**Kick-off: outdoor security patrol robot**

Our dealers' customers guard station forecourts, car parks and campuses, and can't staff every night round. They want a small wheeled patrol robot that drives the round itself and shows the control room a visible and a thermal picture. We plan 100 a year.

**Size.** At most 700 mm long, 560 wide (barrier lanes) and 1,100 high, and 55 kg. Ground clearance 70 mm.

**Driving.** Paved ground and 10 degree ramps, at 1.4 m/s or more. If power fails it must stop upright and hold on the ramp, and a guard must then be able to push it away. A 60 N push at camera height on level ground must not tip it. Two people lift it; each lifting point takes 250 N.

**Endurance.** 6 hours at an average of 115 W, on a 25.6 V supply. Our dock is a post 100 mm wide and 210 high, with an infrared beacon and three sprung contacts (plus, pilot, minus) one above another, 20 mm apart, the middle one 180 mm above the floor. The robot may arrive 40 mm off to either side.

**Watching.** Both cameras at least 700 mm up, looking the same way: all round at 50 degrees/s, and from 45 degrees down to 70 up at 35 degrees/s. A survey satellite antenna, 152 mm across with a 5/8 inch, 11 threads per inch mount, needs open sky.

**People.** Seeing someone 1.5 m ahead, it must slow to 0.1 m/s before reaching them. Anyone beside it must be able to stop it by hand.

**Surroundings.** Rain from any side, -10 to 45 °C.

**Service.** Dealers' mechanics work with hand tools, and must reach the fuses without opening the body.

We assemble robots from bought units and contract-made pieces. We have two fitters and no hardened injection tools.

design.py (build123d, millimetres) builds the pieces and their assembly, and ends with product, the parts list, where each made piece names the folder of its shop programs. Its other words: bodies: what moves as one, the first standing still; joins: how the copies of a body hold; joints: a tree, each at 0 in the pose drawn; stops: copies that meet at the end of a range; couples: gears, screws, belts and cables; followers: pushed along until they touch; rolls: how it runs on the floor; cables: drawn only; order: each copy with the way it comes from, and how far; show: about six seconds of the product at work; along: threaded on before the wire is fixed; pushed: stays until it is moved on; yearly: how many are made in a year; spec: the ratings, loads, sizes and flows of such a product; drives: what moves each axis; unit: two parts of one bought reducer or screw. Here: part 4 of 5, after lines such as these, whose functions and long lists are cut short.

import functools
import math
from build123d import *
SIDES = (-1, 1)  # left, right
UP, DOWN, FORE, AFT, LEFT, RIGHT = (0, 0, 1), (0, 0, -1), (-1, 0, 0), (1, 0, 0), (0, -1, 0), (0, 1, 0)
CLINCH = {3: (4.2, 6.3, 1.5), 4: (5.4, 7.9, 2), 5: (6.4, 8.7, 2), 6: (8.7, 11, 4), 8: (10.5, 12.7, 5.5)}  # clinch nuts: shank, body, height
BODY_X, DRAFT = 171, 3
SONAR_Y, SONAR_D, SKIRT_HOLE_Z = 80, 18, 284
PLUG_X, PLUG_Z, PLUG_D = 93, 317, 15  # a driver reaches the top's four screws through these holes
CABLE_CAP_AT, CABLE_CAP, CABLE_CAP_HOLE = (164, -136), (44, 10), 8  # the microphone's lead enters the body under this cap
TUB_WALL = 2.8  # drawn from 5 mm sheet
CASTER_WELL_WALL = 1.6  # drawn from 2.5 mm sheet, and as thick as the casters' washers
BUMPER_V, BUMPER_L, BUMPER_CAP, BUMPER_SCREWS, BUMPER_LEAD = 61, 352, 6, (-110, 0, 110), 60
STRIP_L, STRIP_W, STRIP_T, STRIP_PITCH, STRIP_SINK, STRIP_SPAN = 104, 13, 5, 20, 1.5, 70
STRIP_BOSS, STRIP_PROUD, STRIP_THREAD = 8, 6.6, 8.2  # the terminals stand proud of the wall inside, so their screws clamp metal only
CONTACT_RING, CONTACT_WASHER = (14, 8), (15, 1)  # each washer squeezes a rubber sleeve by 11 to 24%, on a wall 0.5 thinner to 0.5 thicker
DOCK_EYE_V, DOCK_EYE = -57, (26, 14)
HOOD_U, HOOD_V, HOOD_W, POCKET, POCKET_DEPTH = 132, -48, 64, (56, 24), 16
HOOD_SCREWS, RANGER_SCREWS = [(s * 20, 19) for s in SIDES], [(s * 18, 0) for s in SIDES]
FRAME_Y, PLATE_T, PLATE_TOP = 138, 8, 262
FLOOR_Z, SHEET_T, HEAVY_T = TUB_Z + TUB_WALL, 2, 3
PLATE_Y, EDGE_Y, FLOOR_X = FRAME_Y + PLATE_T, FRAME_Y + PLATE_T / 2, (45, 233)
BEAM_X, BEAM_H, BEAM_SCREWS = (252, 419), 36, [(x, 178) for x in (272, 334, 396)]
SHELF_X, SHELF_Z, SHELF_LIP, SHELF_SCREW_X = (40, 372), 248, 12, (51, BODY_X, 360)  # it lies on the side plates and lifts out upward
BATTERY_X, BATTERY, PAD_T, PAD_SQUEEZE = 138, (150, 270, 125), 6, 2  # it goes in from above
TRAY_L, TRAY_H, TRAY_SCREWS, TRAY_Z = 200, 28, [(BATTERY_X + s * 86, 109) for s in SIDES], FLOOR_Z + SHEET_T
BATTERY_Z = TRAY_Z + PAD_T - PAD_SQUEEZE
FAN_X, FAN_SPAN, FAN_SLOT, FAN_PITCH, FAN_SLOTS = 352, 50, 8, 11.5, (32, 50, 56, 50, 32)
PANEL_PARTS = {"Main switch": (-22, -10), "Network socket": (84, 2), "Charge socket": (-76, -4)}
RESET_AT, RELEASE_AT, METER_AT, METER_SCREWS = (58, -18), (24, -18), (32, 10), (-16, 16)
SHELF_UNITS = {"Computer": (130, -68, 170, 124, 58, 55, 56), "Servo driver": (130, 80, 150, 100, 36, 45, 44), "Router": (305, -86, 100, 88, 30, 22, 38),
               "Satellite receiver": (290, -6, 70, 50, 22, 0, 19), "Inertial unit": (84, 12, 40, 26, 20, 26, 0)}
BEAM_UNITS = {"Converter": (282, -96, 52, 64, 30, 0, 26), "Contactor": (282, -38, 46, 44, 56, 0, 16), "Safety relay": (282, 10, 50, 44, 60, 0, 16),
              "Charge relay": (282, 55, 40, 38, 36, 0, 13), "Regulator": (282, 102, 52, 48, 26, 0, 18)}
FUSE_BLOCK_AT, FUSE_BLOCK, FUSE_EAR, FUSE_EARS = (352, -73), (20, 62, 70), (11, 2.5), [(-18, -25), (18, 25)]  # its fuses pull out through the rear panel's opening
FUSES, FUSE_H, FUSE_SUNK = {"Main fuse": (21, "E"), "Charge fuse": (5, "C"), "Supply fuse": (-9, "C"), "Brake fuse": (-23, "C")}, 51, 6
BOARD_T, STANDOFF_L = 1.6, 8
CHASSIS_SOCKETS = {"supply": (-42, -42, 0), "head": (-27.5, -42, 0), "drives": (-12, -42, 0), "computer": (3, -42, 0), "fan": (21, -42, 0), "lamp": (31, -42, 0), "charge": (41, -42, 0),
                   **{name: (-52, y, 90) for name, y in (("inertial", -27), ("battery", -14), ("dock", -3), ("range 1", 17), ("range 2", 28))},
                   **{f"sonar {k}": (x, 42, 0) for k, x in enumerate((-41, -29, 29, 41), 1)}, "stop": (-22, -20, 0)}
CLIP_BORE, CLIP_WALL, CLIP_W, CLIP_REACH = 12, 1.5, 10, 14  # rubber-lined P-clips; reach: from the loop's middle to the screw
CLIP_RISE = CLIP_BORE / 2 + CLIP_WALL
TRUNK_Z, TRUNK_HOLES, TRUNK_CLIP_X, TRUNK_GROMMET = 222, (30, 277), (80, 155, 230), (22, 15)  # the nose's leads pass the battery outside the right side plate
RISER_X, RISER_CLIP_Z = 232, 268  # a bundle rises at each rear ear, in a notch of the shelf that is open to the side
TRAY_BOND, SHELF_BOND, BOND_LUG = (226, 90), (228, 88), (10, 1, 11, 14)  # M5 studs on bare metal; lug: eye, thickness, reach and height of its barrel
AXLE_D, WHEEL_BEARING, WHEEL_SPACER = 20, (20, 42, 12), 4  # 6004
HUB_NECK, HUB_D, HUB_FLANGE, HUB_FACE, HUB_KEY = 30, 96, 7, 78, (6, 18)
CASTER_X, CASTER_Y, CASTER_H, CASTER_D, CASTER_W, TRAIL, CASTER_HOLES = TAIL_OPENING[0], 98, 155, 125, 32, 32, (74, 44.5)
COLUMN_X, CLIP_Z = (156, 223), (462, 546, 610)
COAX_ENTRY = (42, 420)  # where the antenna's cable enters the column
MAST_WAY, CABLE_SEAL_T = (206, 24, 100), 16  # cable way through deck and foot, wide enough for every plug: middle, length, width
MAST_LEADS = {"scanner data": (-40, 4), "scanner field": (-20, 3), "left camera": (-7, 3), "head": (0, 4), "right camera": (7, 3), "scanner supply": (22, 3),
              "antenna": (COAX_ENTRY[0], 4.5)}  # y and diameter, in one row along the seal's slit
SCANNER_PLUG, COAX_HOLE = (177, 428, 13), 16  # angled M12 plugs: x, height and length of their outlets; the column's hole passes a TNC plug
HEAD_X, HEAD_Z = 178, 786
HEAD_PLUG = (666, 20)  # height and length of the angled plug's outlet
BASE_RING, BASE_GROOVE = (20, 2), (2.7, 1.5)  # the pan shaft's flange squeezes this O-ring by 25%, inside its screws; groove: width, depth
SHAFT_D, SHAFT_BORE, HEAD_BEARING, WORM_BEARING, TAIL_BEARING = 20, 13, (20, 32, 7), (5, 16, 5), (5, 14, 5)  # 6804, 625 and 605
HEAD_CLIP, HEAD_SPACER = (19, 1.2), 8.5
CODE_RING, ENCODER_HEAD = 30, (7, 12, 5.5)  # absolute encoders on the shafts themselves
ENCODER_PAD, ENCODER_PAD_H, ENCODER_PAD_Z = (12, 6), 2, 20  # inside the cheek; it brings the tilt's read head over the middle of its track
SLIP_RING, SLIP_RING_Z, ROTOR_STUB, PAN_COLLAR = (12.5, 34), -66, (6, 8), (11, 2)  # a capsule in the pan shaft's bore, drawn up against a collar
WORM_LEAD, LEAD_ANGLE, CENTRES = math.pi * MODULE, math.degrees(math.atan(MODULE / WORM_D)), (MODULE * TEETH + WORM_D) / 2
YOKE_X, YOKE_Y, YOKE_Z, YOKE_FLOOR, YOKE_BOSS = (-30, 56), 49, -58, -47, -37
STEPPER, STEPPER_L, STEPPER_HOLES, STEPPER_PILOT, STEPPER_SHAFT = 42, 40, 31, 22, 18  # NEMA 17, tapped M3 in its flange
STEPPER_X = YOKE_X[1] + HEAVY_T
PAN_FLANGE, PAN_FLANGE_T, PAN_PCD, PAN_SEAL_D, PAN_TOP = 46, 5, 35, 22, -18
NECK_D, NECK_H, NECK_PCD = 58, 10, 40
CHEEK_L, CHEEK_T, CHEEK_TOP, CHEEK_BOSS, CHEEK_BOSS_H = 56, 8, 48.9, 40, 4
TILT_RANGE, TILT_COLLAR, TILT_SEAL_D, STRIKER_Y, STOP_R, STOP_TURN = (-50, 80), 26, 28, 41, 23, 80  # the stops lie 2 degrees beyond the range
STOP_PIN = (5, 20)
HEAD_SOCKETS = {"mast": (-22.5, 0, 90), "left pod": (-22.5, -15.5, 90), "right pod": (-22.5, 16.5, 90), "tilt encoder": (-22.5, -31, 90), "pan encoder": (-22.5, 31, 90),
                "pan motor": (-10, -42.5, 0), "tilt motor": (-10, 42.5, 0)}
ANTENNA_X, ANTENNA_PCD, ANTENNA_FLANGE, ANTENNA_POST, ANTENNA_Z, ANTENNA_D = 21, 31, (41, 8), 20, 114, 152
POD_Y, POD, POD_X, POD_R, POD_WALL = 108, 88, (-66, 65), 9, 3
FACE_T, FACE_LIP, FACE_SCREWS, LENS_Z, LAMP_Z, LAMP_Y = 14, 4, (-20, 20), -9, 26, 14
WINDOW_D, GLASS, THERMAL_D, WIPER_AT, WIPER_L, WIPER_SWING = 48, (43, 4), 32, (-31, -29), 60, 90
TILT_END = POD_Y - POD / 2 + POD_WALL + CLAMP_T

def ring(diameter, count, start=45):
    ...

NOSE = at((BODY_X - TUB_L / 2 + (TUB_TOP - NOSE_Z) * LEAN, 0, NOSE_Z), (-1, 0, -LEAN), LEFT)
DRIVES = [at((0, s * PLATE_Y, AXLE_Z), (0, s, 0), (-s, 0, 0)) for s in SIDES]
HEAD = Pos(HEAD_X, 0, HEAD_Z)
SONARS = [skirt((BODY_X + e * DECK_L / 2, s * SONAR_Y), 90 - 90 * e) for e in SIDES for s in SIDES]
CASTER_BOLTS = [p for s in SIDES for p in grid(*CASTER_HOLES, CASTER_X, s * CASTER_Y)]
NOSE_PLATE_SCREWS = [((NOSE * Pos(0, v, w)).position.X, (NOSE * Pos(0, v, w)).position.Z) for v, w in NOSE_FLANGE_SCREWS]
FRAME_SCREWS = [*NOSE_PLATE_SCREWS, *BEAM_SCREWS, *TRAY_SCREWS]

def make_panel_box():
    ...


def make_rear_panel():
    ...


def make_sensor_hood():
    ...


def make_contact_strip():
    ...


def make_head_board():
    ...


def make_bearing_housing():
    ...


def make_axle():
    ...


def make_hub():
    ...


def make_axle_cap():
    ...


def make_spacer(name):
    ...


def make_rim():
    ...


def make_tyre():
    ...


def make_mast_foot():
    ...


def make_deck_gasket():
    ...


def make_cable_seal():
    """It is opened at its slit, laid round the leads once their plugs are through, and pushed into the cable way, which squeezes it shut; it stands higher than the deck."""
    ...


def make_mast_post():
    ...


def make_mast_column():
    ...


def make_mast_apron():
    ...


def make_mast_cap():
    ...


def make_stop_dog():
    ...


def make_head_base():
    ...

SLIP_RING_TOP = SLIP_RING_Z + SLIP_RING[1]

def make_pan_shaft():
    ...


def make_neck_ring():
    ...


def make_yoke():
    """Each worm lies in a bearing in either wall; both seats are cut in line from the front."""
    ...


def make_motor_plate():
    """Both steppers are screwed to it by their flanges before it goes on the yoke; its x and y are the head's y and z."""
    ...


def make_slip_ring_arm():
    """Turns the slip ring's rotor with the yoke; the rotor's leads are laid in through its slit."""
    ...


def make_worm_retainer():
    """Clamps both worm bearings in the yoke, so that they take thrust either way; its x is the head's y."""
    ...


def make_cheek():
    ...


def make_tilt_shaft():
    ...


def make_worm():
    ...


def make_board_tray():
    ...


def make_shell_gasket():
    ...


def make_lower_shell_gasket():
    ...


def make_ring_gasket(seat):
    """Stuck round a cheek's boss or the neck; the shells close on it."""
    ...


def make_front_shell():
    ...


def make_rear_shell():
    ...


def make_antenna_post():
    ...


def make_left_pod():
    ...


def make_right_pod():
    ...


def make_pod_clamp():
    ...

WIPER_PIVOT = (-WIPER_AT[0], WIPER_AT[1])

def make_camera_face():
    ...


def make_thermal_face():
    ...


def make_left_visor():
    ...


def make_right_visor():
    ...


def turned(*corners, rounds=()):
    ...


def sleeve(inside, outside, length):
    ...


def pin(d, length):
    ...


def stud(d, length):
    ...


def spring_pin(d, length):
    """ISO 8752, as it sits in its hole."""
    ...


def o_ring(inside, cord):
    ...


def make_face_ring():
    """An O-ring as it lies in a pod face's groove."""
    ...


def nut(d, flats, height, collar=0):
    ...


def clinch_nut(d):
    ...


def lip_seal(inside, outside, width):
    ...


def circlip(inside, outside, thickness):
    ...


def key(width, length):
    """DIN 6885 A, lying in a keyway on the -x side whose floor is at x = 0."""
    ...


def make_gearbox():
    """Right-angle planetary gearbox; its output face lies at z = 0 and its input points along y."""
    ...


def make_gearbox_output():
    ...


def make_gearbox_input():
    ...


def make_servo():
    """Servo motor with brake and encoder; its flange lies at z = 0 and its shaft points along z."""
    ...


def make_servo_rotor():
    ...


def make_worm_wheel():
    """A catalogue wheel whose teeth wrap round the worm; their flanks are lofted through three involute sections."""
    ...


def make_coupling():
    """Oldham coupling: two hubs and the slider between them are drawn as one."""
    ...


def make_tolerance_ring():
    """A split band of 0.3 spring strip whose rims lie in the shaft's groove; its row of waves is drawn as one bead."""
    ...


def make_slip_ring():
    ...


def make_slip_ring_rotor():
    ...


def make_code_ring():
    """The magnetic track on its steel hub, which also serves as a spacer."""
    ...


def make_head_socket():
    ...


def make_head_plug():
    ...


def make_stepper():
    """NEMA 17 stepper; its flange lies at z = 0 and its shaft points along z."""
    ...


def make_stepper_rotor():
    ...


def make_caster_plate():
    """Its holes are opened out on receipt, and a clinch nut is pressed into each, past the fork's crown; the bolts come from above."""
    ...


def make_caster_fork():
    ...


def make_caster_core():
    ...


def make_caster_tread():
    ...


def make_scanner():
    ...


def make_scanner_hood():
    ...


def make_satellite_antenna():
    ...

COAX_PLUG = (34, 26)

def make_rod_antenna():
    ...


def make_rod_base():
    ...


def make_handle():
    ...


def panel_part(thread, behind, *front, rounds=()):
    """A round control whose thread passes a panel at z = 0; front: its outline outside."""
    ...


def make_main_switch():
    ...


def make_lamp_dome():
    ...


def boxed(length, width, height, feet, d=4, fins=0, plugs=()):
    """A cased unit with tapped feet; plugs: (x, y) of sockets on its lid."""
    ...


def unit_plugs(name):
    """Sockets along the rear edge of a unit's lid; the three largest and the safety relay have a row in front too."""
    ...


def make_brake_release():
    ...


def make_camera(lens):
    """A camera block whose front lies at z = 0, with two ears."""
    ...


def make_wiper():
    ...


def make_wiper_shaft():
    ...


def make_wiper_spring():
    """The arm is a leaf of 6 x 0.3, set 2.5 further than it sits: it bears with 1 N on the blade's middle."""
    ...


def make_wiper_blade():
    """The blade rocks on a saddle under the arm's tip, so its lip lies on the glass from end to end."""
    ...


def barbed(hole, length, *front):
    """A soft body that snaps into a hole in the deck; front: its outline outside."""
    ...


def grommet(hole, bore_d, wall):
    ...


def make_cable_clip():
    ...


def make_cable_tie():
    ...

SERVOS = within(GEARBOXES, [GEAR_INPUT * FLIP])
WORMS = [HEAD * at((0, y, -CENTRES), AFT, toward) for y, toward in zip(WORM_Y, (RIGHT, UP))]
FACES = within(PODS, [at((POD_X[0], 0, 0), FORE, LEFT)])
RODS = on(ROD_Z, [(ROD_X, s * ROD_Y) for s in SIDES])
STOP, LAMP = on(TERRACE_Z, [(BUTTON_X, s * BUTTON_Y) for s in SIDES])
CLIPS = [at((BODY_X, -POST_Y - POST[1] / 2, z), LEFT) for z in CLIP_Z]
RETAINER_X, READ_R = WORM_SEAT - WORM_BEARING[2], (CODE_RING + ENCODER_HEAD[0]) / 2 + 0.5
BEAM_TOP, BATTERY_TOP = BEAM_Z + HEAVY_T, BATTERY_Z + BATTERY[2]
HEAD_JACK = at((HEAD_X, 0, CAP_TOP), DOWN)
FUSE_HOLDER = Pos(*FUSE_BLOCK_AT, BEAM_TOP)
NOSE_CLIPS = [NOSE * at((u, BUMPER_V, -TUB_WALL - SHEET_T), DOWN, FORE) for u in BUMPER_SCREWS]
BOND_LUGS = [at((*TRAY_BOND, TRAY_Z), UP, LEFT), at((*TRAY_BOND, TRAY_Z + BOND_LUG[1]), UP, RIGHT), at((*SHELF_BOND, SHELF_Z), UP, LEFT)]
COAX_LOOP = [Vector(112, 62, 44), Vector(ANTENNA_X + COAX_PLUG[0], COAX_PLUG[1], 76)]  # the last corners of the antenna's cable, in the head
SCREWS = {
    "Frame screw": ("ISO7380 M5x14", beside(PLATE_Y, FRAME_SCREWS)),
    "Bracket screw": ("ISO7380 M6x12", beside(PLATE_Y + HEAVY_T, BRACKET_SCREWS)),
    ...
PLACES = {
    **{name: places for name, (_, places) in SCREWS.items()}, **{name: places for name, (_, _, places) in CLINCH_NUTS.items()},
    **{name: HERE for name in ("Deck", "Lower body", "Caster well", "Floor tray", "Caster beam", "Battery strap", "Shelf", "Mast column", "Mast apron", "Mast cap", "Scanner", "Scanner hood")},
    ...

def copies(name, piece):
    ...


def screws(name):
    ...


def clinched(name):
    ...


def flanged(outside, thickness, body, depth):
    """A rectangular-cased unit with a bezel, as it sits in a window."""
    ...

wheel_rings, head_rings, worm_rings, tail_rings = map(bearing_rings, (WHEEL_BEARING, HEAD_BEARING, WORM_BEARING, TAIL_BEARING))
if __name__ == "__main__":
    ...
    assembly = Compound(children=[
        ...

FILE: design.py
        *copies("Contact strip", make_contact_strip()),  # Contact strip
        *copies("Dock receiver", flanged((30, 18), 1.5, DOCK_EYE, 10)),  # Dock receiver
        *copies("Sensor hood", make_sensor_hood()),  # Sensor hood
        *copies("Range sensor", boxed(44, 14, 13, RANGER_SCREWS, 3)),  # Range sensor
        *copies("Panel box", make_panel_box()),  # Panel box
        *copies("Rear panel", make_rear_panel()),  # Rear panel
        *copies("Main switch", make_main_switch()),  # Main switch
        *copies("Network socket", panel_part(22, 28, (13, 0), (13, 3), (11, 3), (11, 14))),  # Network socket
        *copies("Charge socket", panel_part(22, 28, (14, 0), (14, 3), (12, 3), (12, 16))),  # Charge socket
        *copies("Reset button", panel_part(12, 22, (7, 0), (7, 2), (4.5, 2), (4.5, 4))),  # Reset button
        *copies("Brake release", make_brake_release()),  # Brake release
        *copies("Battery meter", boxed(44, 22, 8, [(u, 0) for u in METER_SCREWS], 3)),  # Battery meter
        *copies("Stop button", panel_part(22, 46, (17, 0), (16, 3), (15.5, 16))),  # Stop button
        *copies("Stop mushroom", turned((0, 16), (13, 16), (14, 24), (20, 26), (20, 29), (12, 31), (0, 31.5))),  # Stop mushroom
        *copies("Lamp base", panel_part(22, 24, (19, 0), (26, 3), (26, 11))),  # Lamp base
        *copies("Lamp dome", make_lamp_dome()),  # Lamp dome
        *copies("Rod base", make_rod_base()),  # Rod base
        *copies("Rod antenna", make_rod_antenna()),  # Rod antenna
        *copies("Ultrasonic sensor", barbed(SONAR_D, 18, (10.5, 0), (10, 1.5), (7.5, 1.5), (7.5, 1), (0, 1))),  # Ultrasonic sensor
        *copies("Deck plug", barbed(PLUG_D, 7, (9, 0), (8, 1.5), (0, 2.5))),  # Deck plug
        *copies("Handle", make_handle()),  # Handle
        *copies("Servo motor", make_servo()),  # Servo motor
        *copies("Servo rotor", make_servo_rotor()),  # Servo rotor
        *copies("Gearbox", make_gearbox()),  # Gearbox
        *copies("Gearbox input", make_gearbox_input()),  # Gearbox input
        *copies("Gearbox output", make_gearbox_output()),  # Gearbox output
        *copies("Bearing housing", make_bearing_housing()),  # Bearing housing
        *copies("Wheel bearing inner", wheel_rings[0]),  # Wheel bearing inner
        *copies("Wheel bearing outer", wheel_rings[1]),  # Wheel bearing outer
        *copies("Axle spacer", make_spacer("Axle spacer")),  # Axle spacer
        *copies("Housing spacer", make_spacer("Housing spacer")),  # Housing spacer
        *copies("Pan spacer", make_spacer("Pan spacer")),  # Pan spacer
        *copies("Yoke spacer", make_spacer("Yoke spacer")),  # Yoke spacer
        *copies("Window bezel", make_spacer("Window bezel")),  # Window bezel
        *copies("Handle sleeve", make_spacer("Handle sleeve")),  # Handle sleeve
        *copies("Housing circlip", circlip(37, 44.5, 1.75)),  # Housing circlip
        *copies("Wheel seal", lip_seal(HUB_NECK, WHEEL_BEARING[1], 7)),  # Wheel seal
        *copies("Axle", make_axle()),  # Axle
        *copies("Hub key", key(*HUB_KEY)),  # Hub key
        *copies("Hub", make_hub()),  # Hub
        *copies("Axle cap", make_axle_cap()),  # Axle cap
        *copies("Rim", make_rim()),  # Rim
        *copies("Tyre", make_tyre()),  # Tyre
        *copies("Caster plate", make_caster_plate()),  # Caster plate
        *copies("Caster fork", make_caster_fork()),  # Caster fork
        *copies("Caster core", make_caster_core()),  # Caster core
        *copies("Caster tread", make_caster_tread()),  # Caster tread
        *copies("Mast foot", make_mast_foot()),  # Mast foot
        *copies("Deck gasket", make_deck_gasket()),  # Deck gasket
        *copies("Cable seal", make_cable_seal()),  # Cable seal
        *copies("Mast post", make_mast_post()),  # Mast post
        *copies("Mast column", make_mast_column()),  # Mast column
        *copies("Mast apron", make_mast_apron()),  # Mast apron
        *copies("Mast cap", make_mast_cap()),  # Mast cap
        *copies("Scanner", make_scanner()),  # Scanner
        *copies("Scanner hood", make_scanner_hood()),  # Scanner hood
        *copies("Cable clip", make_cable_clip()),  # Cable clip
        *copies("Microphone", turned((0, -4), (2.45, -4), (2.45, 4), (3.5, 4), (3.5, 10), (0, 10))),  # Microphone
        *copies("Column grommet", grommet(COAX_HOLE, 4.5, HEAVY_T)),  # Column grommet
        *copies("Cable cap", turned((1.25, 0), (CABLE_CAP[0] / 2, 0), (CABLE_CAP[0] / 2 - 2, CABLE_CAP[1]), (1.25, CABLE_CAP[1]), rounds=[(CABLE_CAP[0] / 2 - 2, CABLE_CAP[1], 5)])),  # Cable cap
        *copies("Head socket", make_head_socket()),  # Head socket
        *copies("Head plug", make_head_plug()),  # Head plug
        *copies("Slip ring", make_slip_ring()),  # Slip ring
        *copies("Slip ring rotor", make_slip_ring_rotor()),  # Slip ring rotor
        *copies("Slip ring arm", make_slip_ring_arm()),  # Slip ring arm
        *copies("Head base", make_head_base()),  # Head base
        *copies("Base ring", o_ring(*BASE_RING)),  # Base ring
        *copies("Stop dog", make_stop_dog()),  # Stop dog
        *copies("Pan shaft", make_pan_shaft()),  # Pan shaft
        *copies("Neck ring", make_neck_ring()),  # Neck ring
        *copies("Yoke", make_yoke()),  # Yoke
        *copies("Worm retainer", make_worm_retainer()),  # Worm retainer
        *copies("Cheek", make_cheek()),  # Cheek
        *copies("Tilt shaft", make_tilt_shaft()),  # Tilt shaft
        *copies("Worm wheel", make_worm_wheel()),  # Worm wheel
        *copies("Worm", make_worm()),  # Worm
        *copies("Coupling", make_coupling()),  # Coupling
        *copies("Motor plate", make_motor_plate()),  # Motor plate
        *copies("Stepper", make_stepper()),  # Stepper
        *copies("Stepper rotor", make_stepper_rotor()),  # Stepper rotor
        *copies("Head bearing inner", head_rings[0]),  # Head bearing inner
        *copies("Head bearing outer", head_rings[1]),  # Head bearing outer
        *copies("Worm bearing inner", worm_rings[0]),  # Worm bearing inner
        *copies("Worm bearing outer", worm_rings[1]),  # Worm bearing outer
        *copies("Tail bearing inner", tail_rings[0]),  # Tail bearing inner
        *copies("Tail bearing outer", tail_rings[1]),  # Tail bearing outer
        *copies("Pan seal", lip_seal(PAN_SEAL_D, 30, 4)),  # Pan seal
        *copies("Tilt seal", lip_seal(SHAFT_D, TILT_SEAL_D, 4)),  # Tilt seal
        *copies("Tolerance ring", make_tolerance_ring()),  # Tolerance ring
        *copies("Shaft circlip", circlip(HEAD_CLIP[0], 23.4, HEAD_CLIP[1])),  # Shaft circlip
        *copies("Cheek dowel", pin(4, 16)),  # Cheek dowel
        *copies("Stop pin", spring_pin(*STOP_PIN)),  # Stop pin
        *copies("Worm nut", nut(5, 8, 4.7, 1.5)),  # Worm nut
        *copies("Code ring", make_code_ring()),  # Code ring
        *copies("Encoder head", boxed(*ENCODER_HEAD, [])),  # Encoder head
        *copies("Board tray", make_board_tray()),  # Board tray
        *copies("Head board", make_head_board()),  # Head board
        *copies("Front shell", make_front_shell()),  # Front shell
        *copies("Rear shell", make_rear_shell()),  # Rear shell
        *copies("Shell gasket", make_shell_gasket()),  # Shell gasket
        *copies("Lower shell gasket", make_lower_shell_gasket()),  # Lower shell gasket
        *copies("Boss gasket", make_ring_gasket(CHEEK_BOSS)),  # Boss gasket
        *copies("Neck gasket", make_ring_gasket(NECK_D)),  # Neck gasket
        *copies("Desiccant", boxed(60, 44, 6, [])),  # Desiccant
        *copies("Antenna post", make_antenna_post()),  # Antenna post
        *copies("Satellite antenna", make_satellite_antenna()),  # Satellite antenna
        *copies("Antenna boot", turned((2.25, 0), (6, 0), (5.5, 8), (3, 20), (2.25, 20))),  # Antenna boot
        *copies("Cable tie", make_cable_tie()),  # Cable tie
        *copies("Left pod", make_left_pod()),  # Left pod
        *copies("Right pod", make_right_pod()),  # Right pod
        *copies("Pod clamp", make_pod_clamp()),  # Pod clamp
        *copies("Camera face", make_camera_face()),  # Camera face
        *copies("Thermal face", make_thermal_face()),  # Thermal face
        *copies("Left visor", make_left_visor()),  # Left visor
        *copies("Right visor", make_right_visor()),  # Right visor
        *copies("Camera", make_camera(34)),  # Camera
        *copies("Thermal camera", make_camera(25)),  # Thermal camera
        *copies("Camera window", turned((0, 0), (GLASS[0] / 2, 0), (GLASS[0] / 2, GLASS[1]), (0, GLASS[1]))),  # Camera window
        *copies("Thermal window", turned((0, 0), (THERMAL_D / 2, 0), (THERMAL_D / 2, 2), (0, 3.5))),  # Thermal window
        *copies("Infrared lamp", turned((0, 0), (6.95, 0), (6.95, FACE_T), (5, FACE_T), (2, FACE_T - 3), (0, FACE_T - 2))),  # Infrared lamp
        *copies("Light sensor", turned((0, 0), (3.45, 0), (3.45, FACE_T - 1), (0, FACE_T))),  # Light sensor
        *copies("Wiper motor", turned((0, -33), (5.97, -33), (5.97, -3), (1.55, -3), (1.55, -10), (0, -10))),  # Wiper motor
        *copies("Wiper shaft", make_wiper_shaft()),  # Wiper shaft
        *copies("Wiper", make_wiper()),  # Wiper
        *copies("Wiper spring", make_wiper_spring()),  # Wiper spring
        *copies("Wiper blade", make_wiper_blade()),  # Wiper blade
        *copies("Wiper ring", o_ring(2.8, 1)),  # Wiper ring
        *copies("Pod ring", o_ring(18, 1.5)),  # Pod ring
        *copies("Contact ring", sleeve(STRIP_BOSS, *CONTACT_RING)),  # Contact ring
        *copies("Face ring", make_face_ring()),  # Face ring
        *copies("Lug insert", turned((2, -6), (2.5, -6), (2.5, 0), (2, 0))),  # Lug insert
        *copies("Hood insert", turned((1.5, -4), (2, -4), (2, 0), (1.5, 0))),  # Hood insert
        *copies("Standoff", sleeve(3, CLINCH[3][0], STANDOFF_L)),  # Standoff
        *copies("Caster washer", sleeve(8.4, 16, CASTER_WELL_WALL)),  # Caster washer
        *copies("Strap stud", stud(5, 12)),  # Strap stud
        *copies("Strap nut", nut(5, 8, 4.7, 1.5)),  # Strap nut
        *copies("Fuse stud", stud(5, 12)),  # Fuse stud
        *copies("Fuse nut", nut(5, 8, 4.7, 1.5)),  # Fuse nut
        *copies("Bond stud", stud(5, 12)),  # Bond stud
        *copies("Bond nut", nut(5, 8, 4.7, 1.5)),  # Bond nut
        *copies("Sealing washer", sleeve(6.2, 11, 1)),  # Sealing washer
        *copies("Caster nut", clinch_nut(8)),  # Caster nut
        *copies("Contact washer", sleeve(4.3, *CONTACT_WASHER)),  # Contact washer
        *copies("Control nut", nut(22, 27, 5)),  # Control nut
        *copies("Rod nut", nut(16, 19, 4)),  # Rod nut
        *copies("Reset nut", nut(12, 14, 3)),  # Reset nut
        *clinched("Nose nut"),  # Nose nut
        *clinched("Tray nut"),  # Tray nut
        *clinched("Body nut"),  # Body nut
        *clinched("Beam unit nut"),  # Beam unit nut
        *clinched("Apron nut"),  # Apron nut
        *clinched("Beam nut"),  # Beam nut
        *clinched("Panel nut"),  # Panel nut
        *clinched("Shelf nut"),  # Shelf nut
        *clinched("Bracket nut"),  # Bracket nut
        *screws("Frame screw"),  # Frame screw
        *screws("Bracket screw"),  # Bracket screw
        *screws("Shelf screw"),  # Shelf screw
        *screws("Body screw"),  # Body screw
        *screws("Floor screw"),  # Floor screw
        *screws("Bumper screw"),  # Bumper screw
        *screws("Clip screw"),  # Clip screw
        *screws("Caster bolt"),  # Caster bolt
        *screws("Contact screw"),  # Contact screw
        *screws("Hood screw"),  # Hood screw
        *screws("Ranger screw"),  # Ranger screw
        *screws("Speaker screw"),  # Speaker screw
        *screws("Beam unit screw"),  # Beam unit screw
        *screws("Fan screw"),  # Fan screw
        *screws("Shelf unit screw"),  # Shelf unit screw
        *screws("Board screw"),  # Board screw
        *screws("Panel screw"),  # Panel screw
        *screws("Meter screw"),  # Meter screw
        *screws("Gearbox screw"),  # Gearbox screw
        *screws("Servo screw"),  # Servo screw
        *screws("Axle screw"),  # Axle screw
        *screws("Rim screw"),  # Rim screw
        *screws("Skirt screw"),  # Skirt screw
        *screws("Handle bolt"),  # Handle bolt
        *screws("Foot screw"),  # Foot screw
        *screws("Post bolt"),  # Post bolt
        *screws("Mast bolt"),  # Mast bolt
        *screws("Column screw"),  # Column screw
        *screws("Apron screw"),  # Apron screw
        *screws("Cap screw"),  # Cap screw
        *screws("Scanner screw"),  # Scanner screw
        *screws("Base bolt"),  # Base bolt
        *screws("Socket screw"),  # Socket screw
        *screws("Pan shaft screw"),  # Pan shaft screw
        *screws("Neck screw"),  # Neck screw
        *screws("Cheek screw"),  # Cheek screw
        *screws("Stepper screw"),  # Stepper screw
        *screws("Motor plate screw"),  # Motor plate screw
        *screws("Arm screw"),  # Arm screw
        *screws("Retainer screw"),  # Retainer screw
        *screws("Worm set screw"),  # Worm set screw
        *screws("Tray screw"),  # Tray screw
        *screws("Shell screw"),  # Shell screw
        *screws("Antenna screw"),  # Antenna screw
        *screws("Clamp bolt"),  # Clamp bolt
        *screws("Pinch screw"),  # Pinch screw
        *screws("Clamp set screw"),  # Clamp set screw
        *screws("Face screw"),  # Face screw
        *screws("Camera screw"),  # Camera screw
        *screws("Visor screw"),  # Visor screw
    ])



def lead(d, colour, *way, hangs=0):
    """A cable along straight runs whose corners are bent to over three diameters; a body's name in the way carries the corners after it.

    hangs: the share of the runs that a free cable's bends take."""
    body, corners = "frame", []
    for item in way:
        if isinstance(item, str):
            body = item
        else:
            corners.append((body, Vector(item)))
    runs = [b[1] - a[1] for a, b in zip(corners, corners[1:])]
    mark = lambda body, spot, run: [body, [round(v, 2) for v in spot], [round(v, 4) for v in run.normalized()]]
    through = [mark(*corners[0], runs[0])]
    for (body, spot), before, after in zip(corners[1:], runs, runs[1:]):
        reach = max(0.5, hangs * min(before.length, after.length), 3.4 * d * math.tan(math.radians(before.get_angle(after) / 2)))
        through += [mark(body, spot - before.normalized() * reach, before), mark(body, spot + after.normalized() * reach, after)]
    return {"d": d, "finish": f"{colour} rubber", "through": [*through, mark(*corners[-1], runs[-1])]}


def spot(place, *offset):
    return tuple((place * Pos(*offset)).position)


def socket(name, k=0, shift=0, aft=0):
    """The top of a unit's k-th socket."""
    x, y, _, _, height, *_ = {**SHELF_UNITS, **BEAM_UNITS}[name]
    u, v = unit_plugs(name)[k]
    return x + u + aft, y + v + shift, (SHELF_Z if name in SHELF_UNITS else BEAM_TOP) + height + 5


def chassis(name):
    return spot(PLACES["Chassis board"][0], *CHASSIS_SOCKETS[name][:2], BOARD_T + 6)


def head(name, shift=0):
    return spot(PLACES["Head board"][0], HEAD_SOCKETS[name][0], HEAD_SOCKETS[name][1] + shift, BOARD_T + 6)


def out_of(plug, z):
    return plug, (*plug[:2], z)


def into(plug, z):
    return out_of(plug, z)[::-1]


def in_head(*points):
    return [spot(HEAD, *p) for p in points]


def on_panel(name, depth, run, u=0, v=0):
    """A terminal behind the rear panel, and the straight run in front of it."""
    return [spot(PLACES[name][0], u, v, -w) for w in (depth, depth + run)]


def on_battery(y, x):
    """From a plug of the battery straight aft; both plugs are pulled from above before it is lifted."""
    return [(u, y, BATTERY_Z + 100) for u in (BATTERY_X + BATTERY[0] / 2 + 8, x)]


def in_mast(name, *heights):
    return [(MAST_WAY[0], MAST_LEADS[name][0], z) for z in heights]


def to_scanner(name):
    x, z, outlet = SCANNER_PLUG
    return *in_mast(name, 366, z), (x + outlet, MAST_LEADS[name][0], z)


def on_block(name, run, z):
    """The way out of a fuse, on the front of its block, and the straight run before it."""
    return [(FUSE_BLOCK_AT[0] - FUSE_BLOCK[0] / 2 - u, FUSE_BLOCK_AT[1] + FUSES[name][0], z) for u in (0, run)]


def beside_block(z):
    """A terminal on the right end of the fuse block."""
    return spot(FUSE_HOLDER, 0, FUSE_BLOCK[1] / 2, z - BEAM_TOP)


def on_lug(k, z):
    return out_of(spot(BOND_LUGS[k], BOND_LUG[2], 0, BOND_LUG[3]), z)


def from_nose(u, v, depth, run):
    return [spot(NOSE, u, v, -w) for w in (depth, depth + run)]


TRUNK_LEADS = ("range 1", "range 2", "edge", "field 1", "field 2", "minus", "pilot", "plus", "dock")
RISER_LEADS = {-1: ("board", "router", "computer", "minus", "plus"), 1: ("range 2", "scanner supply", "scanner field", "release", "quick stop", "battery", "dock", "range 1")}


def in_trunk(name, y=None):
    """A lead joins the bundle behind the nose at y, or else on the run aft. It keeps its place in it through every bend: along the nose, out of the right side plate, past the battery and in again."""
    (x, _, z), (front, rear), lane = spot(NOSE_CLIPS[0], 0, -CLIP_REACH, CLIP_RISE), TRUNK_HOLES, PLATE_Y + CLIP_RISE
    corners = [Vector(x, y or 0, z), Vector(x, FRAME_Y - 9, z), *(Vector(u, v, TRUNK_Z) for u, v in (
        (front, FRAME_Y - 16), (front, PLATE_Y + 15), (front + 32, lane), (rear - 32, lane), (rear, PLATE_Y + 15), (rear, FRAME_Y - 22)))]
    runs = [(b - a).normalized() for a, b in zip(corners, corners[1:])]
    u, v = ring(CLIP_BORE - 3.5, len(TRUNK_LEADS), 0)[TRUNK_LEADS.index(name)]
    out = Vector(u, 0, v)
    way = [corners[0] + out]
    for corner, before, after in zip(corners[1:], runs, runs[1:]):
        mitre = (before + after).normalized()
        way.append(corner + out - before * (out.dot(mitre) / before.dot(mitre)))
        out -= mitre * 2 * out.dot(mitre)
    return [*(way if y else [(way[1] + way[2]) / 2, *way[2:]]), corners[-1] + out]


def in_riser(side, name, *heights):
    """A lead's place in the bundle that rises past the shelf."""
    leads = RISER_LEADS[side]
    u, v = ring(CLIP_BORE - (3.5 if side > 0 else 4.5), len(leads), 0)[leads.index(name)]
    return [(RISER_X + u, side * (FRAME_Y - CLIP_RISE + v), z) for z in heights]


def up_mast(name):
    """Through the foot and behind the scanner to the plug under the head."""
    x, y, (z, outlet) = COLUMN_X[1] - 9, MAST_LEADS[name][0], HEAD_PLUG
    return *in_mast(name, 368, 410), (x, y, 436), (x, y / 2, z), (HEAD_X + outlet, y / 2, z)


def from_rotor(x, y):
    """From the slip ring's rotor up to the mouth of the pan shaft."""
    return "head", *in_head((x, y, SLIP_RING_TOP + ROTOR_STUB[1]), (x, y, PAN_TOP + 2))


def to_pod(s, x, z):
    """Down through the tilt shaft's slot and out of its end, at (x, z) from its axis."""
    return "pods", *in_head((x, -4 - 3 * s, 16), (x, -4 + 5 * s, z), (x, s * (TILT_END + 12), z))


def on_face(k, u, v, depth, run):
    return [spot(FACES[k], u, v, -depth - w) for w in (run, 0)]


# Rails. Battery, 20 to 29.2 V: one short lead to the fuse block's bus bar, which feeds the 40 A main fuse, the 15 A charge fuse and the 2 A brake fuse.
#   Main fuse, main switch; from there the contactor feeds the servo driver (2 x 15 A, 30 A for a moment), and the 10 A supply fuse the converter, the regulator and the meter.
#   24 V: regulator, 2.5 A, whatever the battery's charge: scanner 0.9 A, safety relay 0.2 A, the contactor's coil 0.2 A.
#   12 V: converter, 8 A: computer 3 A, router 0.7 A, chassis board 3 A with the head's 2 A. The computer feeds the satellite receiver.
#   VM, 12 V, 1.3 A: from the chassis board through a contact of the safety relay, to the drivers of pan, tilt and wiper only.
#   5 V, 1 A and 3.3 V: made on each board for its sensors and chips.
#   Minus: floor tray and shelf are each bonded to it by 6 mm2 on a stud, so a chafed lead opens its fuse. The converter's and the regulator's return ends on the tray's stud.
#   Single leads match their fuses: 6 mm2 (4.5 thick) and 4 mm2 (4) behind 40 A, 1.5 mm2 (3) behind 15 A, 1 mm2 (2.5) or more behind 10 A, 0.5 mm2 (2) behind 2 A.
# Servo motors: each has a lead for power and brake and one for its encoder, both to the servo driver; the brakes close when its supply drops.
# Brake release: this key switch feeds both brakes (0.6 A) through diodes from the brake fuse, and so from the battery or any 24 V on the rear socket, so that the
#   robot can be pushed away; its second contact opens the safety relay's loop.
# Safety relay: the stop button, the safety edge (8k2, so a broken wire stops it too), the reset button, and two field contacts each of the scanner and both range sensors,
#   closed while the field is clear, are wired to it. The scanner looks out 570 above the floor; the range sensors, 130 above it, see the robot's whole width from 230 ahead.
#   Outer fields, 1.5 m: it holds the servo driver to 0.1 m/s and 8 N m a wheel forward, and leaves it 10 for braking; from 1.57 m/s that takes 0.98 m on the level, with 0.1 s of delay.
#   Inner fields, 0.3 m, the scanner's over the whole width and the range sensors' over the wheels' tracks beside the edge: it opens the driver's quick-stop input,
#   for a ramp of 1.5 m/s2. The dock is a low post that stands between the tracks.
#   Stop button and edge: it opens the quick-stop input and VM at once, and drops the contactor 1.2 s later. From 0.1 m/s the edge stops the robot in 11.3 mm
#   (5 to switch, 3 of delay, 3.3 of ramp), and it leads the tyres by 14.3. The relay reports to the chassis board.
# Chassis board: inputs for ultrasonic sensors, range sensors, dock receiver, inertial unit and battery; switches for fan, lamp and charge relay;
#   CAN to servo driver and head board; RS-232 to the computer. The fan draws through its filter, and the air leaves under the deck's skirt.
# Charging: once the dock is found, the relay joins the plus strip to the charge fuse and the pilot strip to minus, which starts the dock's charger.
#   The rear socket lies on the battery's side of the relay, behind the same fuse, so that it charges a flat battery too.
#   While the cells are colder than 5 degrees C, the pack's protection board sends the charger's current to the heating film only.
#   The strips' leads end in ring terminals under the screws' heads
# Head board: two stepper drivers (set to 1.05 A), both absolute encoders, the wiper's bridge, the infrared lamps' switch, the daylight sensor, the cameras' 12 V.
#   The pan's stop keeps the antenna's cable within 185 degrees each way, also against a hand. The encoders give both angles at power-up; only within 5 degrees of
#   straight back does the board feel for that stop at low current, to learn which end it is. 12 V, VM, CAN and the cameras' network pass the plug under the head
#   and the slip ring; the rotor's leads end in flat board plugs, which pass the pan shaft's collar and the tilt shaft.
# Router: network to computer, scanner, both cameras and the rear socket; the left rod is its cellular antenna, the right one its Wi-Fi antenna. Computer: speaker and microphone.
# Leads to the deck, the mast, the nose and the shelf end in plugs. The ties round the bundles, and the slack that lets the top be set down beside the robot
#   and the rear panel be drawn out, are left out
CABLES = [
    # Battery's rail
    lead(4.5, "red", *on_battery(-92, 238), (260, -92, 225), (FUSE_BLOCK_AT[0] - FUSE_BLOCK[0] / 2, -92, 225)),

    lead(4.5, "red", beside_block(206), *on_panel("Main switch", 40, 31.5, -4)[::-1]),
    lead(4.5, "red", *on_panel("Main switch", 40, 20, 4, 4), (330, -22, 238), *into(socket("Contactor", 1, -3), 238)),
    lead(4.5, "red", *out_of(socket("Contactor", 0), 238), *in_riser(-1, "plus", 238, 306), (234, 44, 306), *into(socket("Servo driver", 0), 306)),
    lead(4.5, "black", *on_battery(-108, 246), *in_riser(-1, "minus", 224, 314), (228, 58, 314), *into(socket("Servo driver", 1, -4, -2), 314)),
    lead(4, "red", *on_panel("Main switch", 40, 16, 4, -4), (FUSE_BLOCK_AT[0], -20, 184), beside_block(184)),
    lead(3, "red", *on_block("Supply fuse", 20, 207), *into(socket("Converter", 2, -4, 3), 207)),
    *(lead(3, colour, *out_of(socket("Converter", 2, 4, u), z), (x, -56, z), (x, 72, z), *into(socket("Regulator", 0, -4, u), z)) for colour, u, x, z in (("red", 3, 319, 206), ("black", -3, 314, 210))),
    *(lead(2.5, colour, *on_panel("Battery meter", 0, 46, u), *into(socket("Regulator", 0, 2 + u, 3), 214)) for colour, u in (("black", 1.5), ("red", -1.5))),
    # Bonds
    lead(4.5, "black", *on_battery(59, 242), (226, 79, 150), *on_lug(0, 130)[::-1]),
    lead(4, "black", *on_lug(1, 206), *into(socket("Regulator", 0, 3, -3), 206)),
    lead(4.5, "black", *on_lug(2, 320), *into(socket("Servo driver", 1, 4, 2), 320)),
    # 24 V
    lead(3, "grey", *out_of(socket("Regulator", 1, 3), 210), *in_riser(1, "scanner supply", 210, 350), *to_scanner("scanner supply")),
    lead(2.5, "grey", *out_of(socket("Regulator", 1, -4), 234), *into(socket("Safety relay", 1, 5, -3), 234)),
    # 12 V
    lead(4, "black", *out_of(socket("Converter", 1), 209), (278, -114, 216), *in_riser(-1, "board", 226, 288), (247, -100, 286), (247, -20, 284), *into(chassis("supply"), 284)),
    lead(4, "black", *out_of(socket("Converter", 0, -4, -3), 213), (264, -129, 204), *in_riser(-1, "computer", 200, 328), *into(socket("Computer", 0, 3, -3), 328)),
    lead(3, "black", *out_of(socket("Converter", 0, -4, 3), 218), *in_riser(-1, "router", 213, 298), *into(socket("Router", 4), 298)),
    # Stop circuit
    lead(3, "yellow", *out_of(spot(STOP, 0, 0, -46), 238), (380, -3, 238), *into(socket("Safety relay", 0, -4, 3), 238)),
    lead(2.5, "yellow", *on_panel("Reset button", 22, 20), (340, 18, 234), *into(socket("Safety relay", 1, -1, 3), 234)),
    lead(2, "yellow", *out_of(socket("Safety relay", 0, -4, -3), 232), *into(socket("Contactor", 1, 4), 232)),
    lead(2.5, "yellow", *out_of(socket("Safety relay", 2, -4, -3), 238), (240, 40, 238), *in_riser(1, "quick stop", 238, 302), *into(socket("Servo driver", 3), 302)),
    lead(3, "yellow", *out_of(socket("Safety relay", 1, 4, 3), 241), (382, 108, 238), (382, 108, 276), *into(chassis("stop"), 276)),
    lead(2.5, "yellow", *from_nose(BUMPER_LEAD, BUMPER_V, 0, 26), *in_trunk("edge", -36), *into(socket("Safety relay", 3, 4, -1), 238)),
    *(lead(2, "yellow", *from_nose(s * HOOD_U + 2 * s, HOOD_V, POCKET_DEPTH - 2, 14), *in_trunk(f"field {k}", y), *into(socket("Safety relay", 3, 6 - 4 * k, 3), 232 + 2 * k))
      for k, s, y in ((1, -1, None), (2, 1, -130))),
    lead(3, "yellow", *to_scanner("scanner field")[::-1], *in_riser(1, "scanner field", 340, 234), (246, 44, 241), *into(socket("Safety relay", 2, 3, -3), 241)),
    # Brake release
    lead(2, "red", *((FUSE_BLOCK_AT[0] + x, FUSE_BLOCK_AT[1] + FUSES["Brake fuse"][0], 182) for x in (FUSE_BLOCK[0] / 2, 28)), (380, 10, 182), *on_panel("Brake release", 26, 14, 0, -2)[::-1]),
    lead(2, "red", *on_panel("Brake release", 26, 26, 2, 1), (330, 104, 232), (300, 120, 234), *in_riser(1, "release", 234, 304), *into(socket("Servo driver", 4), 304)),
    lead(2, "yellow", *on_panel("Brake release", 26, 20, -2, 1), (340, 5, 233), *into(socket("Safety relay", 0, 4, 3), 233)),
    # Charging
    *(lead(3, colour, *from_nose(STRIP_SPAN / 2, k * STRIP_PITCH, TUB_WALL + STRIP_PROUD + 3.2, 26 - 4 * k), *in_trunk(name, -18 - 3 * k), *into(socket("Charge relay", 0, 4, -3 * k), 218))
      for k, colour, name in ((-1, "black", "minus"), (0, "grey", "pilot"), (1, "red", "plus"))),
    lead(3, "red", *on_block("Charge fuse", 17, 214), (325, 38, 214), *into(socket("Charge relay", 0, -5, 3), 214)),
    lead(3, "black", *on_battery(51, 240), (256, 51, 212), *into(socket("Charge relay", 0, -4, -3), 212)),
    lead(3, "red", *on_panel("Charge socket", 28, 14, 0, -2), (381, -56, 229), (366, 0, 223), (330, 52, 220), *into(socket("Charge relay", 0, -1, 3), 220)),
    lead(3, "black", *on_panel("Charge socket", 28, 14, -2, 2), (381, -56, 235), (361, 0, 226), (325, 37, 228), *into(socket("Charge relay", 0, -1, -4), 228)),
    lead(2.5, "grey", *on_battery(68, 233), *in_riser(1, "battery", 214, 283), *into(chassis("battery"), 283)),
    lead(2, "grey", *out_of(socket("Charge relay", 0, 0, -1), 227), (380, 38, 230), (380, 38, 272), *into(chassis("charge"), 272)),
    # Drives
    *(lead(d, colour, spot(servo, 0, 40, -z), spot(servo, 0, 40 + run, -z), (0, spot(servo, 0, 40 + run, 0)[1], top), *into(socket("Servo driver", k), top))
      for servo, pair in zip(SERVOS, ((5, 6), (8, 9))) for d, colour, z, run, top, k in ((6, "orange", 50, 32, 334, pair[1]), (4.5, "green", 84, 18, 324, pair[0]))),
    lead(3, "grey", *out_of(chassis("drives"), 308), *into(socket("Servo driver", 2), 308)),
    # Sensors and small loads of the body
    *(lead(2.5, "grey", spot(SONARS[k], 0, 0, -18), spot(SONARS[k], 0, 0, -50), (-40, 16 + 3 * k, 296), (226, 16 + 3 * k, 296), *into(chassis(f"sonar {k + 1}"), 296)) for k in (0, 1)),
    *(lead(2.5, "grey", spot(SONARS[k], 0, 0, -18), spot(SONARS[k], 0, 0, -30), (410, 70 + 16 * k, 280 + 2 * k), *into(chassis(f"sonar {k + 1}"), 280 + 2 * k)) for k in (2, 3)),
    *(lead(2.5, "grey", *from_nose(s * HOOD_U - s, HOOD_V, POCKET_DEPTH - 2, 16), *in_trunk(f"range {k}", y), *in_riser(1, f"range {k}", 218 + 4 * k, 294 - 4 * k), *into(chassis(f"range {k}"), 294 - 4 * k))
      for k, s, y in ((1, -1, None), (2, 1, -128))),
    lead(2.5, "grey", *from_nose(0, DOCK_EYE_V, 10, 16), *in_trunk("dock", 20), *in_riser(1, "dock", 218, 287), *into(chassis("dock"), 287)),
    lead(2, "grey", *out_of(socket("Inertial unit"), 292), (228, 7, 292), *into(chassis("inertial"), 278)),
    lead(3, "black", *out_of(spot(PLACES["Speaker"][0], 0, 0, 20), 326), *into(socket("Computer", 11), 326)),
    lead(2, "black", *out_of((FAN_X + 28, 14, BEAM_TOP + 15), 278), *into(chassis("fan"), 278)),
    lead(2.5, "black", *out_of(spot(LAMP, 0, 0, -24), 300), *into(chassis("lamp"), 290)),
    lead(2.5, "black", spot(CLIPS[2], 0, -4, 4), (BODY_X, -109, 585), (BODY_X, -109, 448), (152, -126, 436), (*CABLE_CAP_AT, 418), (*CABLE_CAP_AT, 362), *into(socket("Computer", 4), 340)),
    # Data
    lead(3, "grey", *out_of(chassis("computer"), 330), *into(socket("Computer", 3), 330)),
    lead(3, "grey", *out_of(socket("Satellite receiver", 0), 338), *into(socket("Computer", 2), 338)),
    lead(4, "blue", *out_of(socket("Computer", 1), 328), *into(socket("Router", 7), 328)),
    lead(4, "blue", *out_of(socket("Router", 3), 300), (392, -40, 300), (392, 60, 262), (376, 84, 238), *on_panel("Network socket", 28, 19)[::-1]),
    lead(4, "blue", *out_of(socket("Router", 6), 352), *to_scanner("scanner data")),
    *(lead(3, "black", *out_of(spot(RODS[k], 0, 0, -16), 334 - 8 * k), *into(socket("Router", 2 * k), 316)) for k in (0, 1)),
    # The antenna's cable hangs free from its grommet, untied at the post so that the head can turn; at the pan's stop it has 40 mm to spare
    lead(4.5, "black", *out_of(socket("Satellite receiver", 1), 346), *in_mast("antenna", 356, COAX_ENTRY[1]), (240, *COAX_ENTRY), (272, 84, 420), (244, 132, 418), (186, 130, 426), (196, 112, 500), (204, 117, 612), (305, 92, 745),
         "head", *in_head(*COAX_LOOP, (ANTENNA_X + COAX_PLUG[0], COAX_PLUG[1], ANTENNA_Z + 2)), hangs=0.4),
    # Up the mast to the head's plug, and from its socket to the slip ring
    lead(4, "black", *out_of(chassis("head"), 345), *up_mast("head")),
    *(lead(3, "blue", *out_of(socket("Router", 5 - 4 * k), 340 - 6 * k), *up_mast(f"{side} camera")) for k, side in enumerate(("left", "right"))),
    lead(6, "black", spot(HEAD_JACK, 0, 0, -8), spot(HEAD, 0, 0, SLIP_RING_Z)),
    # In the head
    lead(2.5, "black", *from_rotor(1.5, 0), *in_head((17.5, 0, 0), (17.5, 0, 27)), *into(head("mast"), HEAD_Z + 27)),
    *(lead(2.5, "blue", *from_rotor(-1, 1.4 * s), *in_head((-17, 2 * s, 0), (-28, -4 - 8 * s, 34), (-3, -4 - 8 * s, 34)),
           *to_pod(s, -3, 0), *in_head((24, s * (TILT_END + 8), -4), (24, s * POD_Y, LENS_Z)), spot(FACES[k], 0, LENS_Z, -FACE_T - 46)) for k, s in enumerate(SIDES)),
    *(lead(2, "grey", "head", *out_of(head(name, shift), HEAD_Z + z), *in_head((x, -4 - 6 * SIDES[k], z)), *to_pod(SIDES[k], x, low), *in_head(*via), *on_face(k, *end))
      for name, k, shift, z, x, low, via, end in (
          ("left pod", 0, 4, 34, 1, 3, [(20, -94, 4)], (0, LENS_Z + 12, FACE_T + 46, 28)), ("left pod", 0, 0, 37, 3.5, 0, [(10, -96, 22)], (-LAMP_Y, LAMP_Z, FACE_T, 30)),
          ("left pod", 0, 2, 43, 0, 0, [(12, -104, 14)], (LAMP_Y + 3, LAMP_Z, FACE_T, 40)), ("left pod", 0, -4, 40, 1, -3, [(16, -120, -22)], (*WIPER_PIVOT, 33, 40)), ("right pod", 1, -3, 31, 1, -2.5, [(20, 94, 4)], (0, LENS_Z + 12, FACE_T + 46, 28)),
          ("right pod", 1, 3, 28, 2, 2.5, [(10, 100, 22)], (0, LAMP_Z, FACE_T, 30)))),
    lead(2, "grey", "pods", *on_face(0, 3 - LAMP_Y, LAMP_Z, FACE_T, 12)[::-1], *on_face(0, LAMP_Y, LAMP_Z, FACE_T, 12)),
    *(lead(2, "grey", "head", *out_of(head(name), HEAD_Z + 19), *in_head(*((STEPPER_X + STEPPER_L - 3, HEAD_SOCKETS[name][1], z) for z in (19, STEPPER / 2 - CENTRES)))) for name in ("pan motor", "tilt motor")),
    lead(2, "grey", "head", *out_of(head("pan encoder"), HEAD_Z + 30), *in_head((24, 17, 30), (-14, 16, 24), (-READ_R, 15, -8), *((-READ_R, y, YOKE_BOSS + 3) for y in (15, ENCODER_HEAD[1] / 2)))),
    lead(2, "grey", "head", *out_of(head("tilt encoder"), HEAD_Z + 34), *in_head(*((0, ENCODER_PAD_H + 3 - YOKE_Y, z) for z in (34, READ_R + ENCODER_HEAD[0] / 2)))),
]

# The product

def names(name, *picks):
    """Copies of a piece: all, or those with these numbers."""
    return [f"{name}-{k}" for k in picks or range(1, len(PLACES[name]) + 1)]


def share(name, k, parts=2):
    """The numbers of the k-th equal share of a piece's copies: 1 is the left side's, 2 the right's."""
    count = len(PLACES[name]) // parts
    return range((k - 1) * count + 1, k * count + 1)


def sided(k, *pieces):
    return [copy for name in pieces for copy in names(name, *share(name, k))]


def every(*pieces):
    return [copy for name in pieces for copy in names(name)]


def point(place, *offset):
    return [round(v, 3) for v in (place * Pos(*offset or (0, 0, 0))).position]


def axis(place, way=1):
    return [round(way * v, 5) for v in place.z_axis.direction]


def put(what, way=None, travel=40, **more):
    return {"put": [what] if isinstance(what, str) else what, **({"from": list(way), "travel": travel} if way else {}), **more}


def fit(name, *picks, way=1, travel=None, along=()):
    """Steps that bring copies in along their own axes, from ahead (1) or from behind (-1); along: pieces of the same unit."""
    travel = travel or (int(SCREWS[name][0].split("x")[1]) + 2 if name in SCREWS else 8)
    groups = {}
    for k in picks or range(1, len(PLACES[name]) + 1):
        groups.setdefault((k if along else 0, *axis(PLACES[name][k - 1], way)), []).extend(f"{piece}-{k}" for piece in (name, *along))
    return [put(group, direction[1:], travel) for direction, group in groups.items()]


def aside(name, *steps):
    return {"group": name, "steps": [s for step in steps for s in (step if isinstance(step, list) else [step])]}


def drive_steps(k):
    out, own = axis(DRIVES[k - 1]), lambda name: share(name, k)
    first, second = own("Wheel bearing inner")
    bearing = lambda n: fit("Wheel bearing outer", n, travel=70, along=["Wheel bearing inner"])
    return [
        aside(f"axle unit {k}", put(f"Bearing housing-{k}"), bearing(first), fit("Housing spacer", k, travel=40), fit("Axle spacer", first, travel=40), bearing(second),
              fit("Housing circlip", k, travel=20), fit("Axle", k, way=-1, travel=100), fit("Axle spacer", second, travel=40), fit("Wheel seal", k, travel=30),
              put(f"Hub key-{k}", path=[[-4 * v for v in DRIVES[k - 1].x_axis.direction], [30 * v for v in out]])),
        put(sided(k, "Gearbox", "Gearbox input", "Gearbox output"), path=[[-40 * v for v in out], [0, 0, 200]]),
        put(f"@axle unit {k}", out, 60), *fit("Gearbox screw", *own("Gearbox screw"), travel=80), *fit("Housing seal", k, travel=70), *fit("Hub", k, travel=30),
        put(sided(k, "Servo motor", "Servo rotor"), UP, 80), *fit("Servo screw", *own("Servo screw"), travel=120), *fit("Axle cap", k), *fit("Axle screw", k),
        aside(f"wheel {k}", put(f"Rim-{k}"), fit("Tyre", k, way=-1, travel=60)), put(f"@wheel {k}", out, 70), *fit("Rim screw", *own("Rim screw"))]


def caster_steps(k):
    """The nuts are squeezed in on the bench, by a tool that comes from the side."""
    nuts = [put(f"Caster nut-{n}", path=[[0, 0, -2], [0, 2 * (CASTER_BOLTS[n - 1][1] - SIDES[k - 1] * CASTER_Y), 0]]) for n in share("Caster nut", k)]
    return [aside(f"caster {k}", put(sided(k, "Caster plate", "Caster fork", "Caster core", "Caster tread")), nuts), put(f"@caster {k}", DOWN, 160), *fit("Caster bolt", *share("Caster bolt", k), travel=110)]


def pod_steps(k, pod, face, visor, fittings):
    own = lambda name: share(name, k)
    return [
        aside(f"pod {k}", put(pod), put(f"Pod clamp-{k}", FORE, 100), fit("Clamp bolt", *own("Clamp bolt"))),
        put(f"Pod ring-{k}", (0, SIDES[k - 1], 0), 18), put(f"@pod {k}", (0, SIDES[k - 1], 0), 30), *fit("Clamp set screw", k, travel=90), *fit("Pinch screw", k, travel=90),
        aside(f"face {k}", put(face), put(f"Face ring-{k}", AFT, 12), *fittings, fit("Camera screw", *own("Camera screw"))), put(f"@face {k}", FORE, 70),
        *fit("Face screw", *own("Face screw")), put(visor, UP, 35), *fit("Visor screw", *own("Visor screw"))]


def worm_steps(k):
    return [put(f"Worm-{k}", AFT, 100, lead=WORM_LEAD, at=point(WORMS[k - 1])), *fit("Worm nut", k, travel=10), *fit("Tail bearing outer", k, travel=35, along=["Tail bearing inner"]), *fit("Coupling", k, travel=30)]


def cheek_steps(k):
    pins = fit("Stop pin", 1, 2, way=-1, travel=22) if k == 2 else fit("Encoder head", 2)
    return [aside(f"cheek {k}", put(f"Cheek-{k}"), fit("Head bearing outer", k + 2, way=-1, travel=10, along=["Head bearing inner"]), fit("Tilt seal", k), pins, fit("Boss gasket", k)),
            *fit("Cheek dowel", *share("Cheek dowel", k), travel=10), put(f"@cheek {k}", (0, SIDES[k - 1], 0), 50), *fit("Cheek screw", *share("Cheek screw", k))]


def head_steps():
    return aside(
        "head", put("Head base-1"), put("Base ring-1", UP), put("Pan shaft-1", UP), fit("Pan shaft screw"), put(every("Slip ring", "Slip ring rotor", "Head socket"), DOWN, 80),
        fit("Socket screw"), put("Mast cap-1", DOWN), fit("Base bolt"), put("Stop dog-1", UP, 12),
        aside("yoke", put("Yoke-1"), fit("Head bearing outer", 1, way=-1, travel=25, along=["Head bearing inner"]), fit("Yoke spacer", way=-1, travel=20), fit("Pan spacer", way=-1, travel=20),
              fit("Head bearing outer", 2, way=-1, along=["Head bearing inner"]), put("Neck ring-1", DOWN), fit("Neck screw"), fit("Pan seal", way=-1), put("Neck gasket-1", DOWN, 12), put("Encoder head-1", UP),
              fit("Worm bearing outer", way=-1, along=["Worm bearing inner"]), put("Worm retainer-1", FORE), fit("Retainer screw"), worm_steps(2)),
        put("@yoke", UP, 60), put("Code ring-1", UP), put("Tolerance ring-1", UP), put("Worm wheel-1", UP, 40), put("Shaft circlip-1", UP), worm_steps(1),
        aside("motors", put("Motor plate-1"), *(put([f"Stepper-{k}", f"Stepper rotor-{k}"], AFT, 30) for k in (1, 2)), fit("Stepper screw")),
        put("@motors", AFT), fit("Motor plate screw", travel=50), fit("Worm set screw", travel=25), put("Slip ring arm-1", UP), fit("Arm screw"),
        aside("tilt shaft", put("Tilt shaft-1"), put("Tolerance ring-2", LEFT, 120), put("Worm wheel-2", LEFT, 120), put("Shaft circlip-2", LEFT, 110), put("Code ring-2", LEFT, 45), put("Shaft circlip-3", LEFT), fit("Stop pin", 3)),
        put("@tilt shaft", UP, 50), cheek_steps(1), cheek_steps(2),
        aside("head board", put("Board tray-1"), fit("Standoff", 5, 6, 7, 8, way=-1, travel=10), put("Head board-1", UP), fit("Board screw", 5, 6, 7, 8)), put("@head board", AFT, 75), fit("Tray screw"),
        aside("front shell", put("Front shell-1"), put(every("Shell gasket", "Lower shell gasket"), AFT, 5), put("Desiccant-1", AFT, 60)),
        put("@front shell", FORE, 60), put("Rear shell-1", AFT, 120), fit("Shell screw"), put("Antenna post-1", UP), fit("Antenna screw"))


def plate_screws(points):
    return fit("Frame screw", *(n + 1 + side * len(FRAME_SCREWS) for side in (0, 1) for n, p in enumerate(FRAME_SCREWS) if p in points))


AHEAD = axis(NOSE)
# For service, the rear panel's four screws bare the fuses; with the main, charge and brake fuses pulled, nothing beyond their block is live.
# The four skirt screws and the four bracket screws free the top, which is lifted off by its handles. The shelf's units are unplugged from above,
# and the shelf lifts off the harness, which stays in its clips; then the screws of the relays and the nuts of the battery's strap face up.
ORDER = [
    aside("beam", put("Caster beam-1"), fit("Beam nut"), fit("Panel nut"), fit("Beam unit nut"), fit("Fuse stud", way=-1, travel=14)), put("@beam"),
    *(put(f"Side plate-{k}", way) for k, way in ((1, LEFT), (2, RIGHT))), *plate_screws(BEAM_SCREWS), *fit("Locating pin", travel=16),
    aside("nose", put("Nose plate-1"), fit("Nose nut"), fit("Body nut")), put("@nose", FORE, 60), *plate_screws(NOSE_PLATE_SCREWS),
    aside("tray", put("Floor tray-1"), fit("Tray nut"), fit("Strap stud", way=-1, travel=14), fit("Bond stud", 1, way=-1, travel=14), put(names("Battery pad", 1, 2), UP)), put("@tray", DOWN), *plate_screws(TRAY_SCREWS),
    put(every(*BEAM_UNITS, "Fuse block"), UP, 110), *fit("Beam unit screw", travel=70), *fit("Fuse nut", travel=80), put(every(*FUSES), AFT, 80),
    put("Bond lug-1", UP), put("Bond lug-2", UP), *fit("Bond nut", 1, travel=40), *fit("Plate grommet", travel=14), *fit("Loom clip", 4, 5, 6, 7, 8), *fit("Clip screw"),
    aside("lower body", put("Lower body-1"), put("Caster well-1", DOWN, 80), put("Panel gasket-1", FORE), *(aside(f"lug {k}", put(lug), fit("Lug insert", k)) for k, lug in enumerate(every("Corner lug", "Rear lug"), 1)),
          *(put(f"@lug {k}", UP) for k in (1, 2, 3, 4)), put("Speaker-1", UP, 200), fit("Speaker screw"), put("Contact block-1", AHEAD), put(names("Contact strip"), AHEAD),
          fit("Contact ring", travel=12), fit("Contact washer"), fit("Contact screw"), put("Dock receiver-1", AHEAD),
          *(step for k in (1, 2) for step in (aside(f"hood {k}", put(f"Sensor hood-{k}"), fit("Hood insert", *share("Hood insert", k)), put(f"Range sensor-{k}", AHEAD), fit("Ranger screw", *share("Ranger screw", k))),
                                              put(f"@hood {k}", AHEAD))), fit("Hood screw")),
    put("@lower body", DOWN, 320), *fit("Cover sleeve"), *fit("Body screw"), *fit("Floor screw"), put("Bumper-1", AHEAD),
    *(put(what, path=[[-30 * v for v in AHEAD], [0, 0, 100]]) for what in (names("Loom clip", 1, 2, 3), names("Bumper screw"))),
    put("Fan-1", UP, 120), *fit("Fan filter", travel=60), *fit("Fan screw", travel=60), *fit("Caster washer", way=-1, travel=60),
    *caster_steps(1), *caster_steps(2), *drive_steps(1), *drive_steps(2),
    aside("rear panel", put("Rear panel-1"), put(every(*PANEL_PARTS, "Reset button", "Brake release", "Battery meter"), AFT, 50), fit("Control nut", 1, 2, 3, travel=45), fit("Reset nut", travel=30), fit("Meter screw")),
    put("Panel box-1", AFT), put("@rear panel", AFT, 80), *fit("Panel screw", travel=40),
    put("Battery-1", UP, 250), aside("strap", put("Battery strap-1"), put("Battery pad-3", DOWN, 150)), put("@strap", UP, 250), *fit("Strap nut", travel=250),
    aside("shelf", put("Shelf-1"), fit("Shelf nut"), fit("Standoff", 1, 2, 3, 4, way=-1, travel=10), fit("Bond stud", 2, way=-1, travel=14), put("Notch strip-1", LEFT), put("Notch strip-2", RIGHT),
          put("Lip strip-1", UP), put("Bond lug-3", UP), fit("Bond nut", 2, travel=20), put(every(*SHELF_UNITS, "Chassis board"), UP), fit("Shelf unit screw", travel=70), fit("Board screw", 1, 2, 3, 4)),
    put("@shelf", UP, 100), *fit("Shelf screw"),
    aside("top", put("Mast foot-1"), put(names("Mast post"), UP), fit("Sealing washer"), fit("Post bolt"),
          *(step for k in (1, 2) for step in (aside(f"bracket {k}", put(f"Mast bracket-{k}"), fit("Bracket nut", *share("Bracket nut", k))), put(f"@bracket {k}", DOWN))),
          fit("Foot screw"), put("Deck gasket-1", UP, 260),
          aside("deck", put("Deck-1"), fit("Ultrasonic sensor", travel=22), put(every("Stop button", "Stop mushroom"), UP, 50), put(every("Lamp base", "Lamp dome"), UP),
                fit("Rod base", travel=20, along=["Rod antenna"]), fit("Control nut", 4, 5, travel=50), fit("Rod nut", travel=16), fit("Cable cap")),
          put("@deck", UP, 400), put("Mast column-1", AFT, 80), fit("Column screw"), fit("Column grommet"), fit("Cable clip"), fit("Microphone", travel=16),
          head_steps(), put("@head", UP), fit("Mast bolt"), fit("Cap screw"),
          put("Head plug-1", path=[[0, 0, -50], [-100, 0, 0]]), put("Cable seal-1", UP, 30),  # the leads are laid in while the column's front is open
          put(every("Scanner", "Scanner hood"), FORE, 120), fit("Scanner screw"), aside("apron", put("Mast apron-1"), fit("Apron nut")), put("@apron", FORE, 60), fit("Apron screw"),
          fit("Handle sleeve"), put(names("Handle"), UP), fit("Handle bolt", travel=45)),
    put("@top", UP, 130), *fit("Bracket screw", travel=90), *fit("Deck plug"), *fit("Skirt screw"),
    *pod_steps(1, "Left pod-1", "Camera face-1", "Left visor-1", [
        put("Camera window-1", FORE), put("Window bezel-1", FORE), put(names("Infrared lamp"), FORE), put("Wiper ring-1", AFT, 15), put(every("Wiper motor", "Wiper shaft"), AFT),
        put(every("Wiper", "Wiper spring", "Wiper blade"), FORE), put("Camera-1", AFT)]),
    *pod_steps(2, "Right pod-1", "Thermal face-1", "Right visor-1", [put("Thermal window-1", FORE), put("Light sensor-1", FORE), put("Thermal camera-1", AFT)]),
    put("Satellite antenna-1", UP), *fit("Antenna boot"), put("Cable tie-1", in_place="tied"),
]
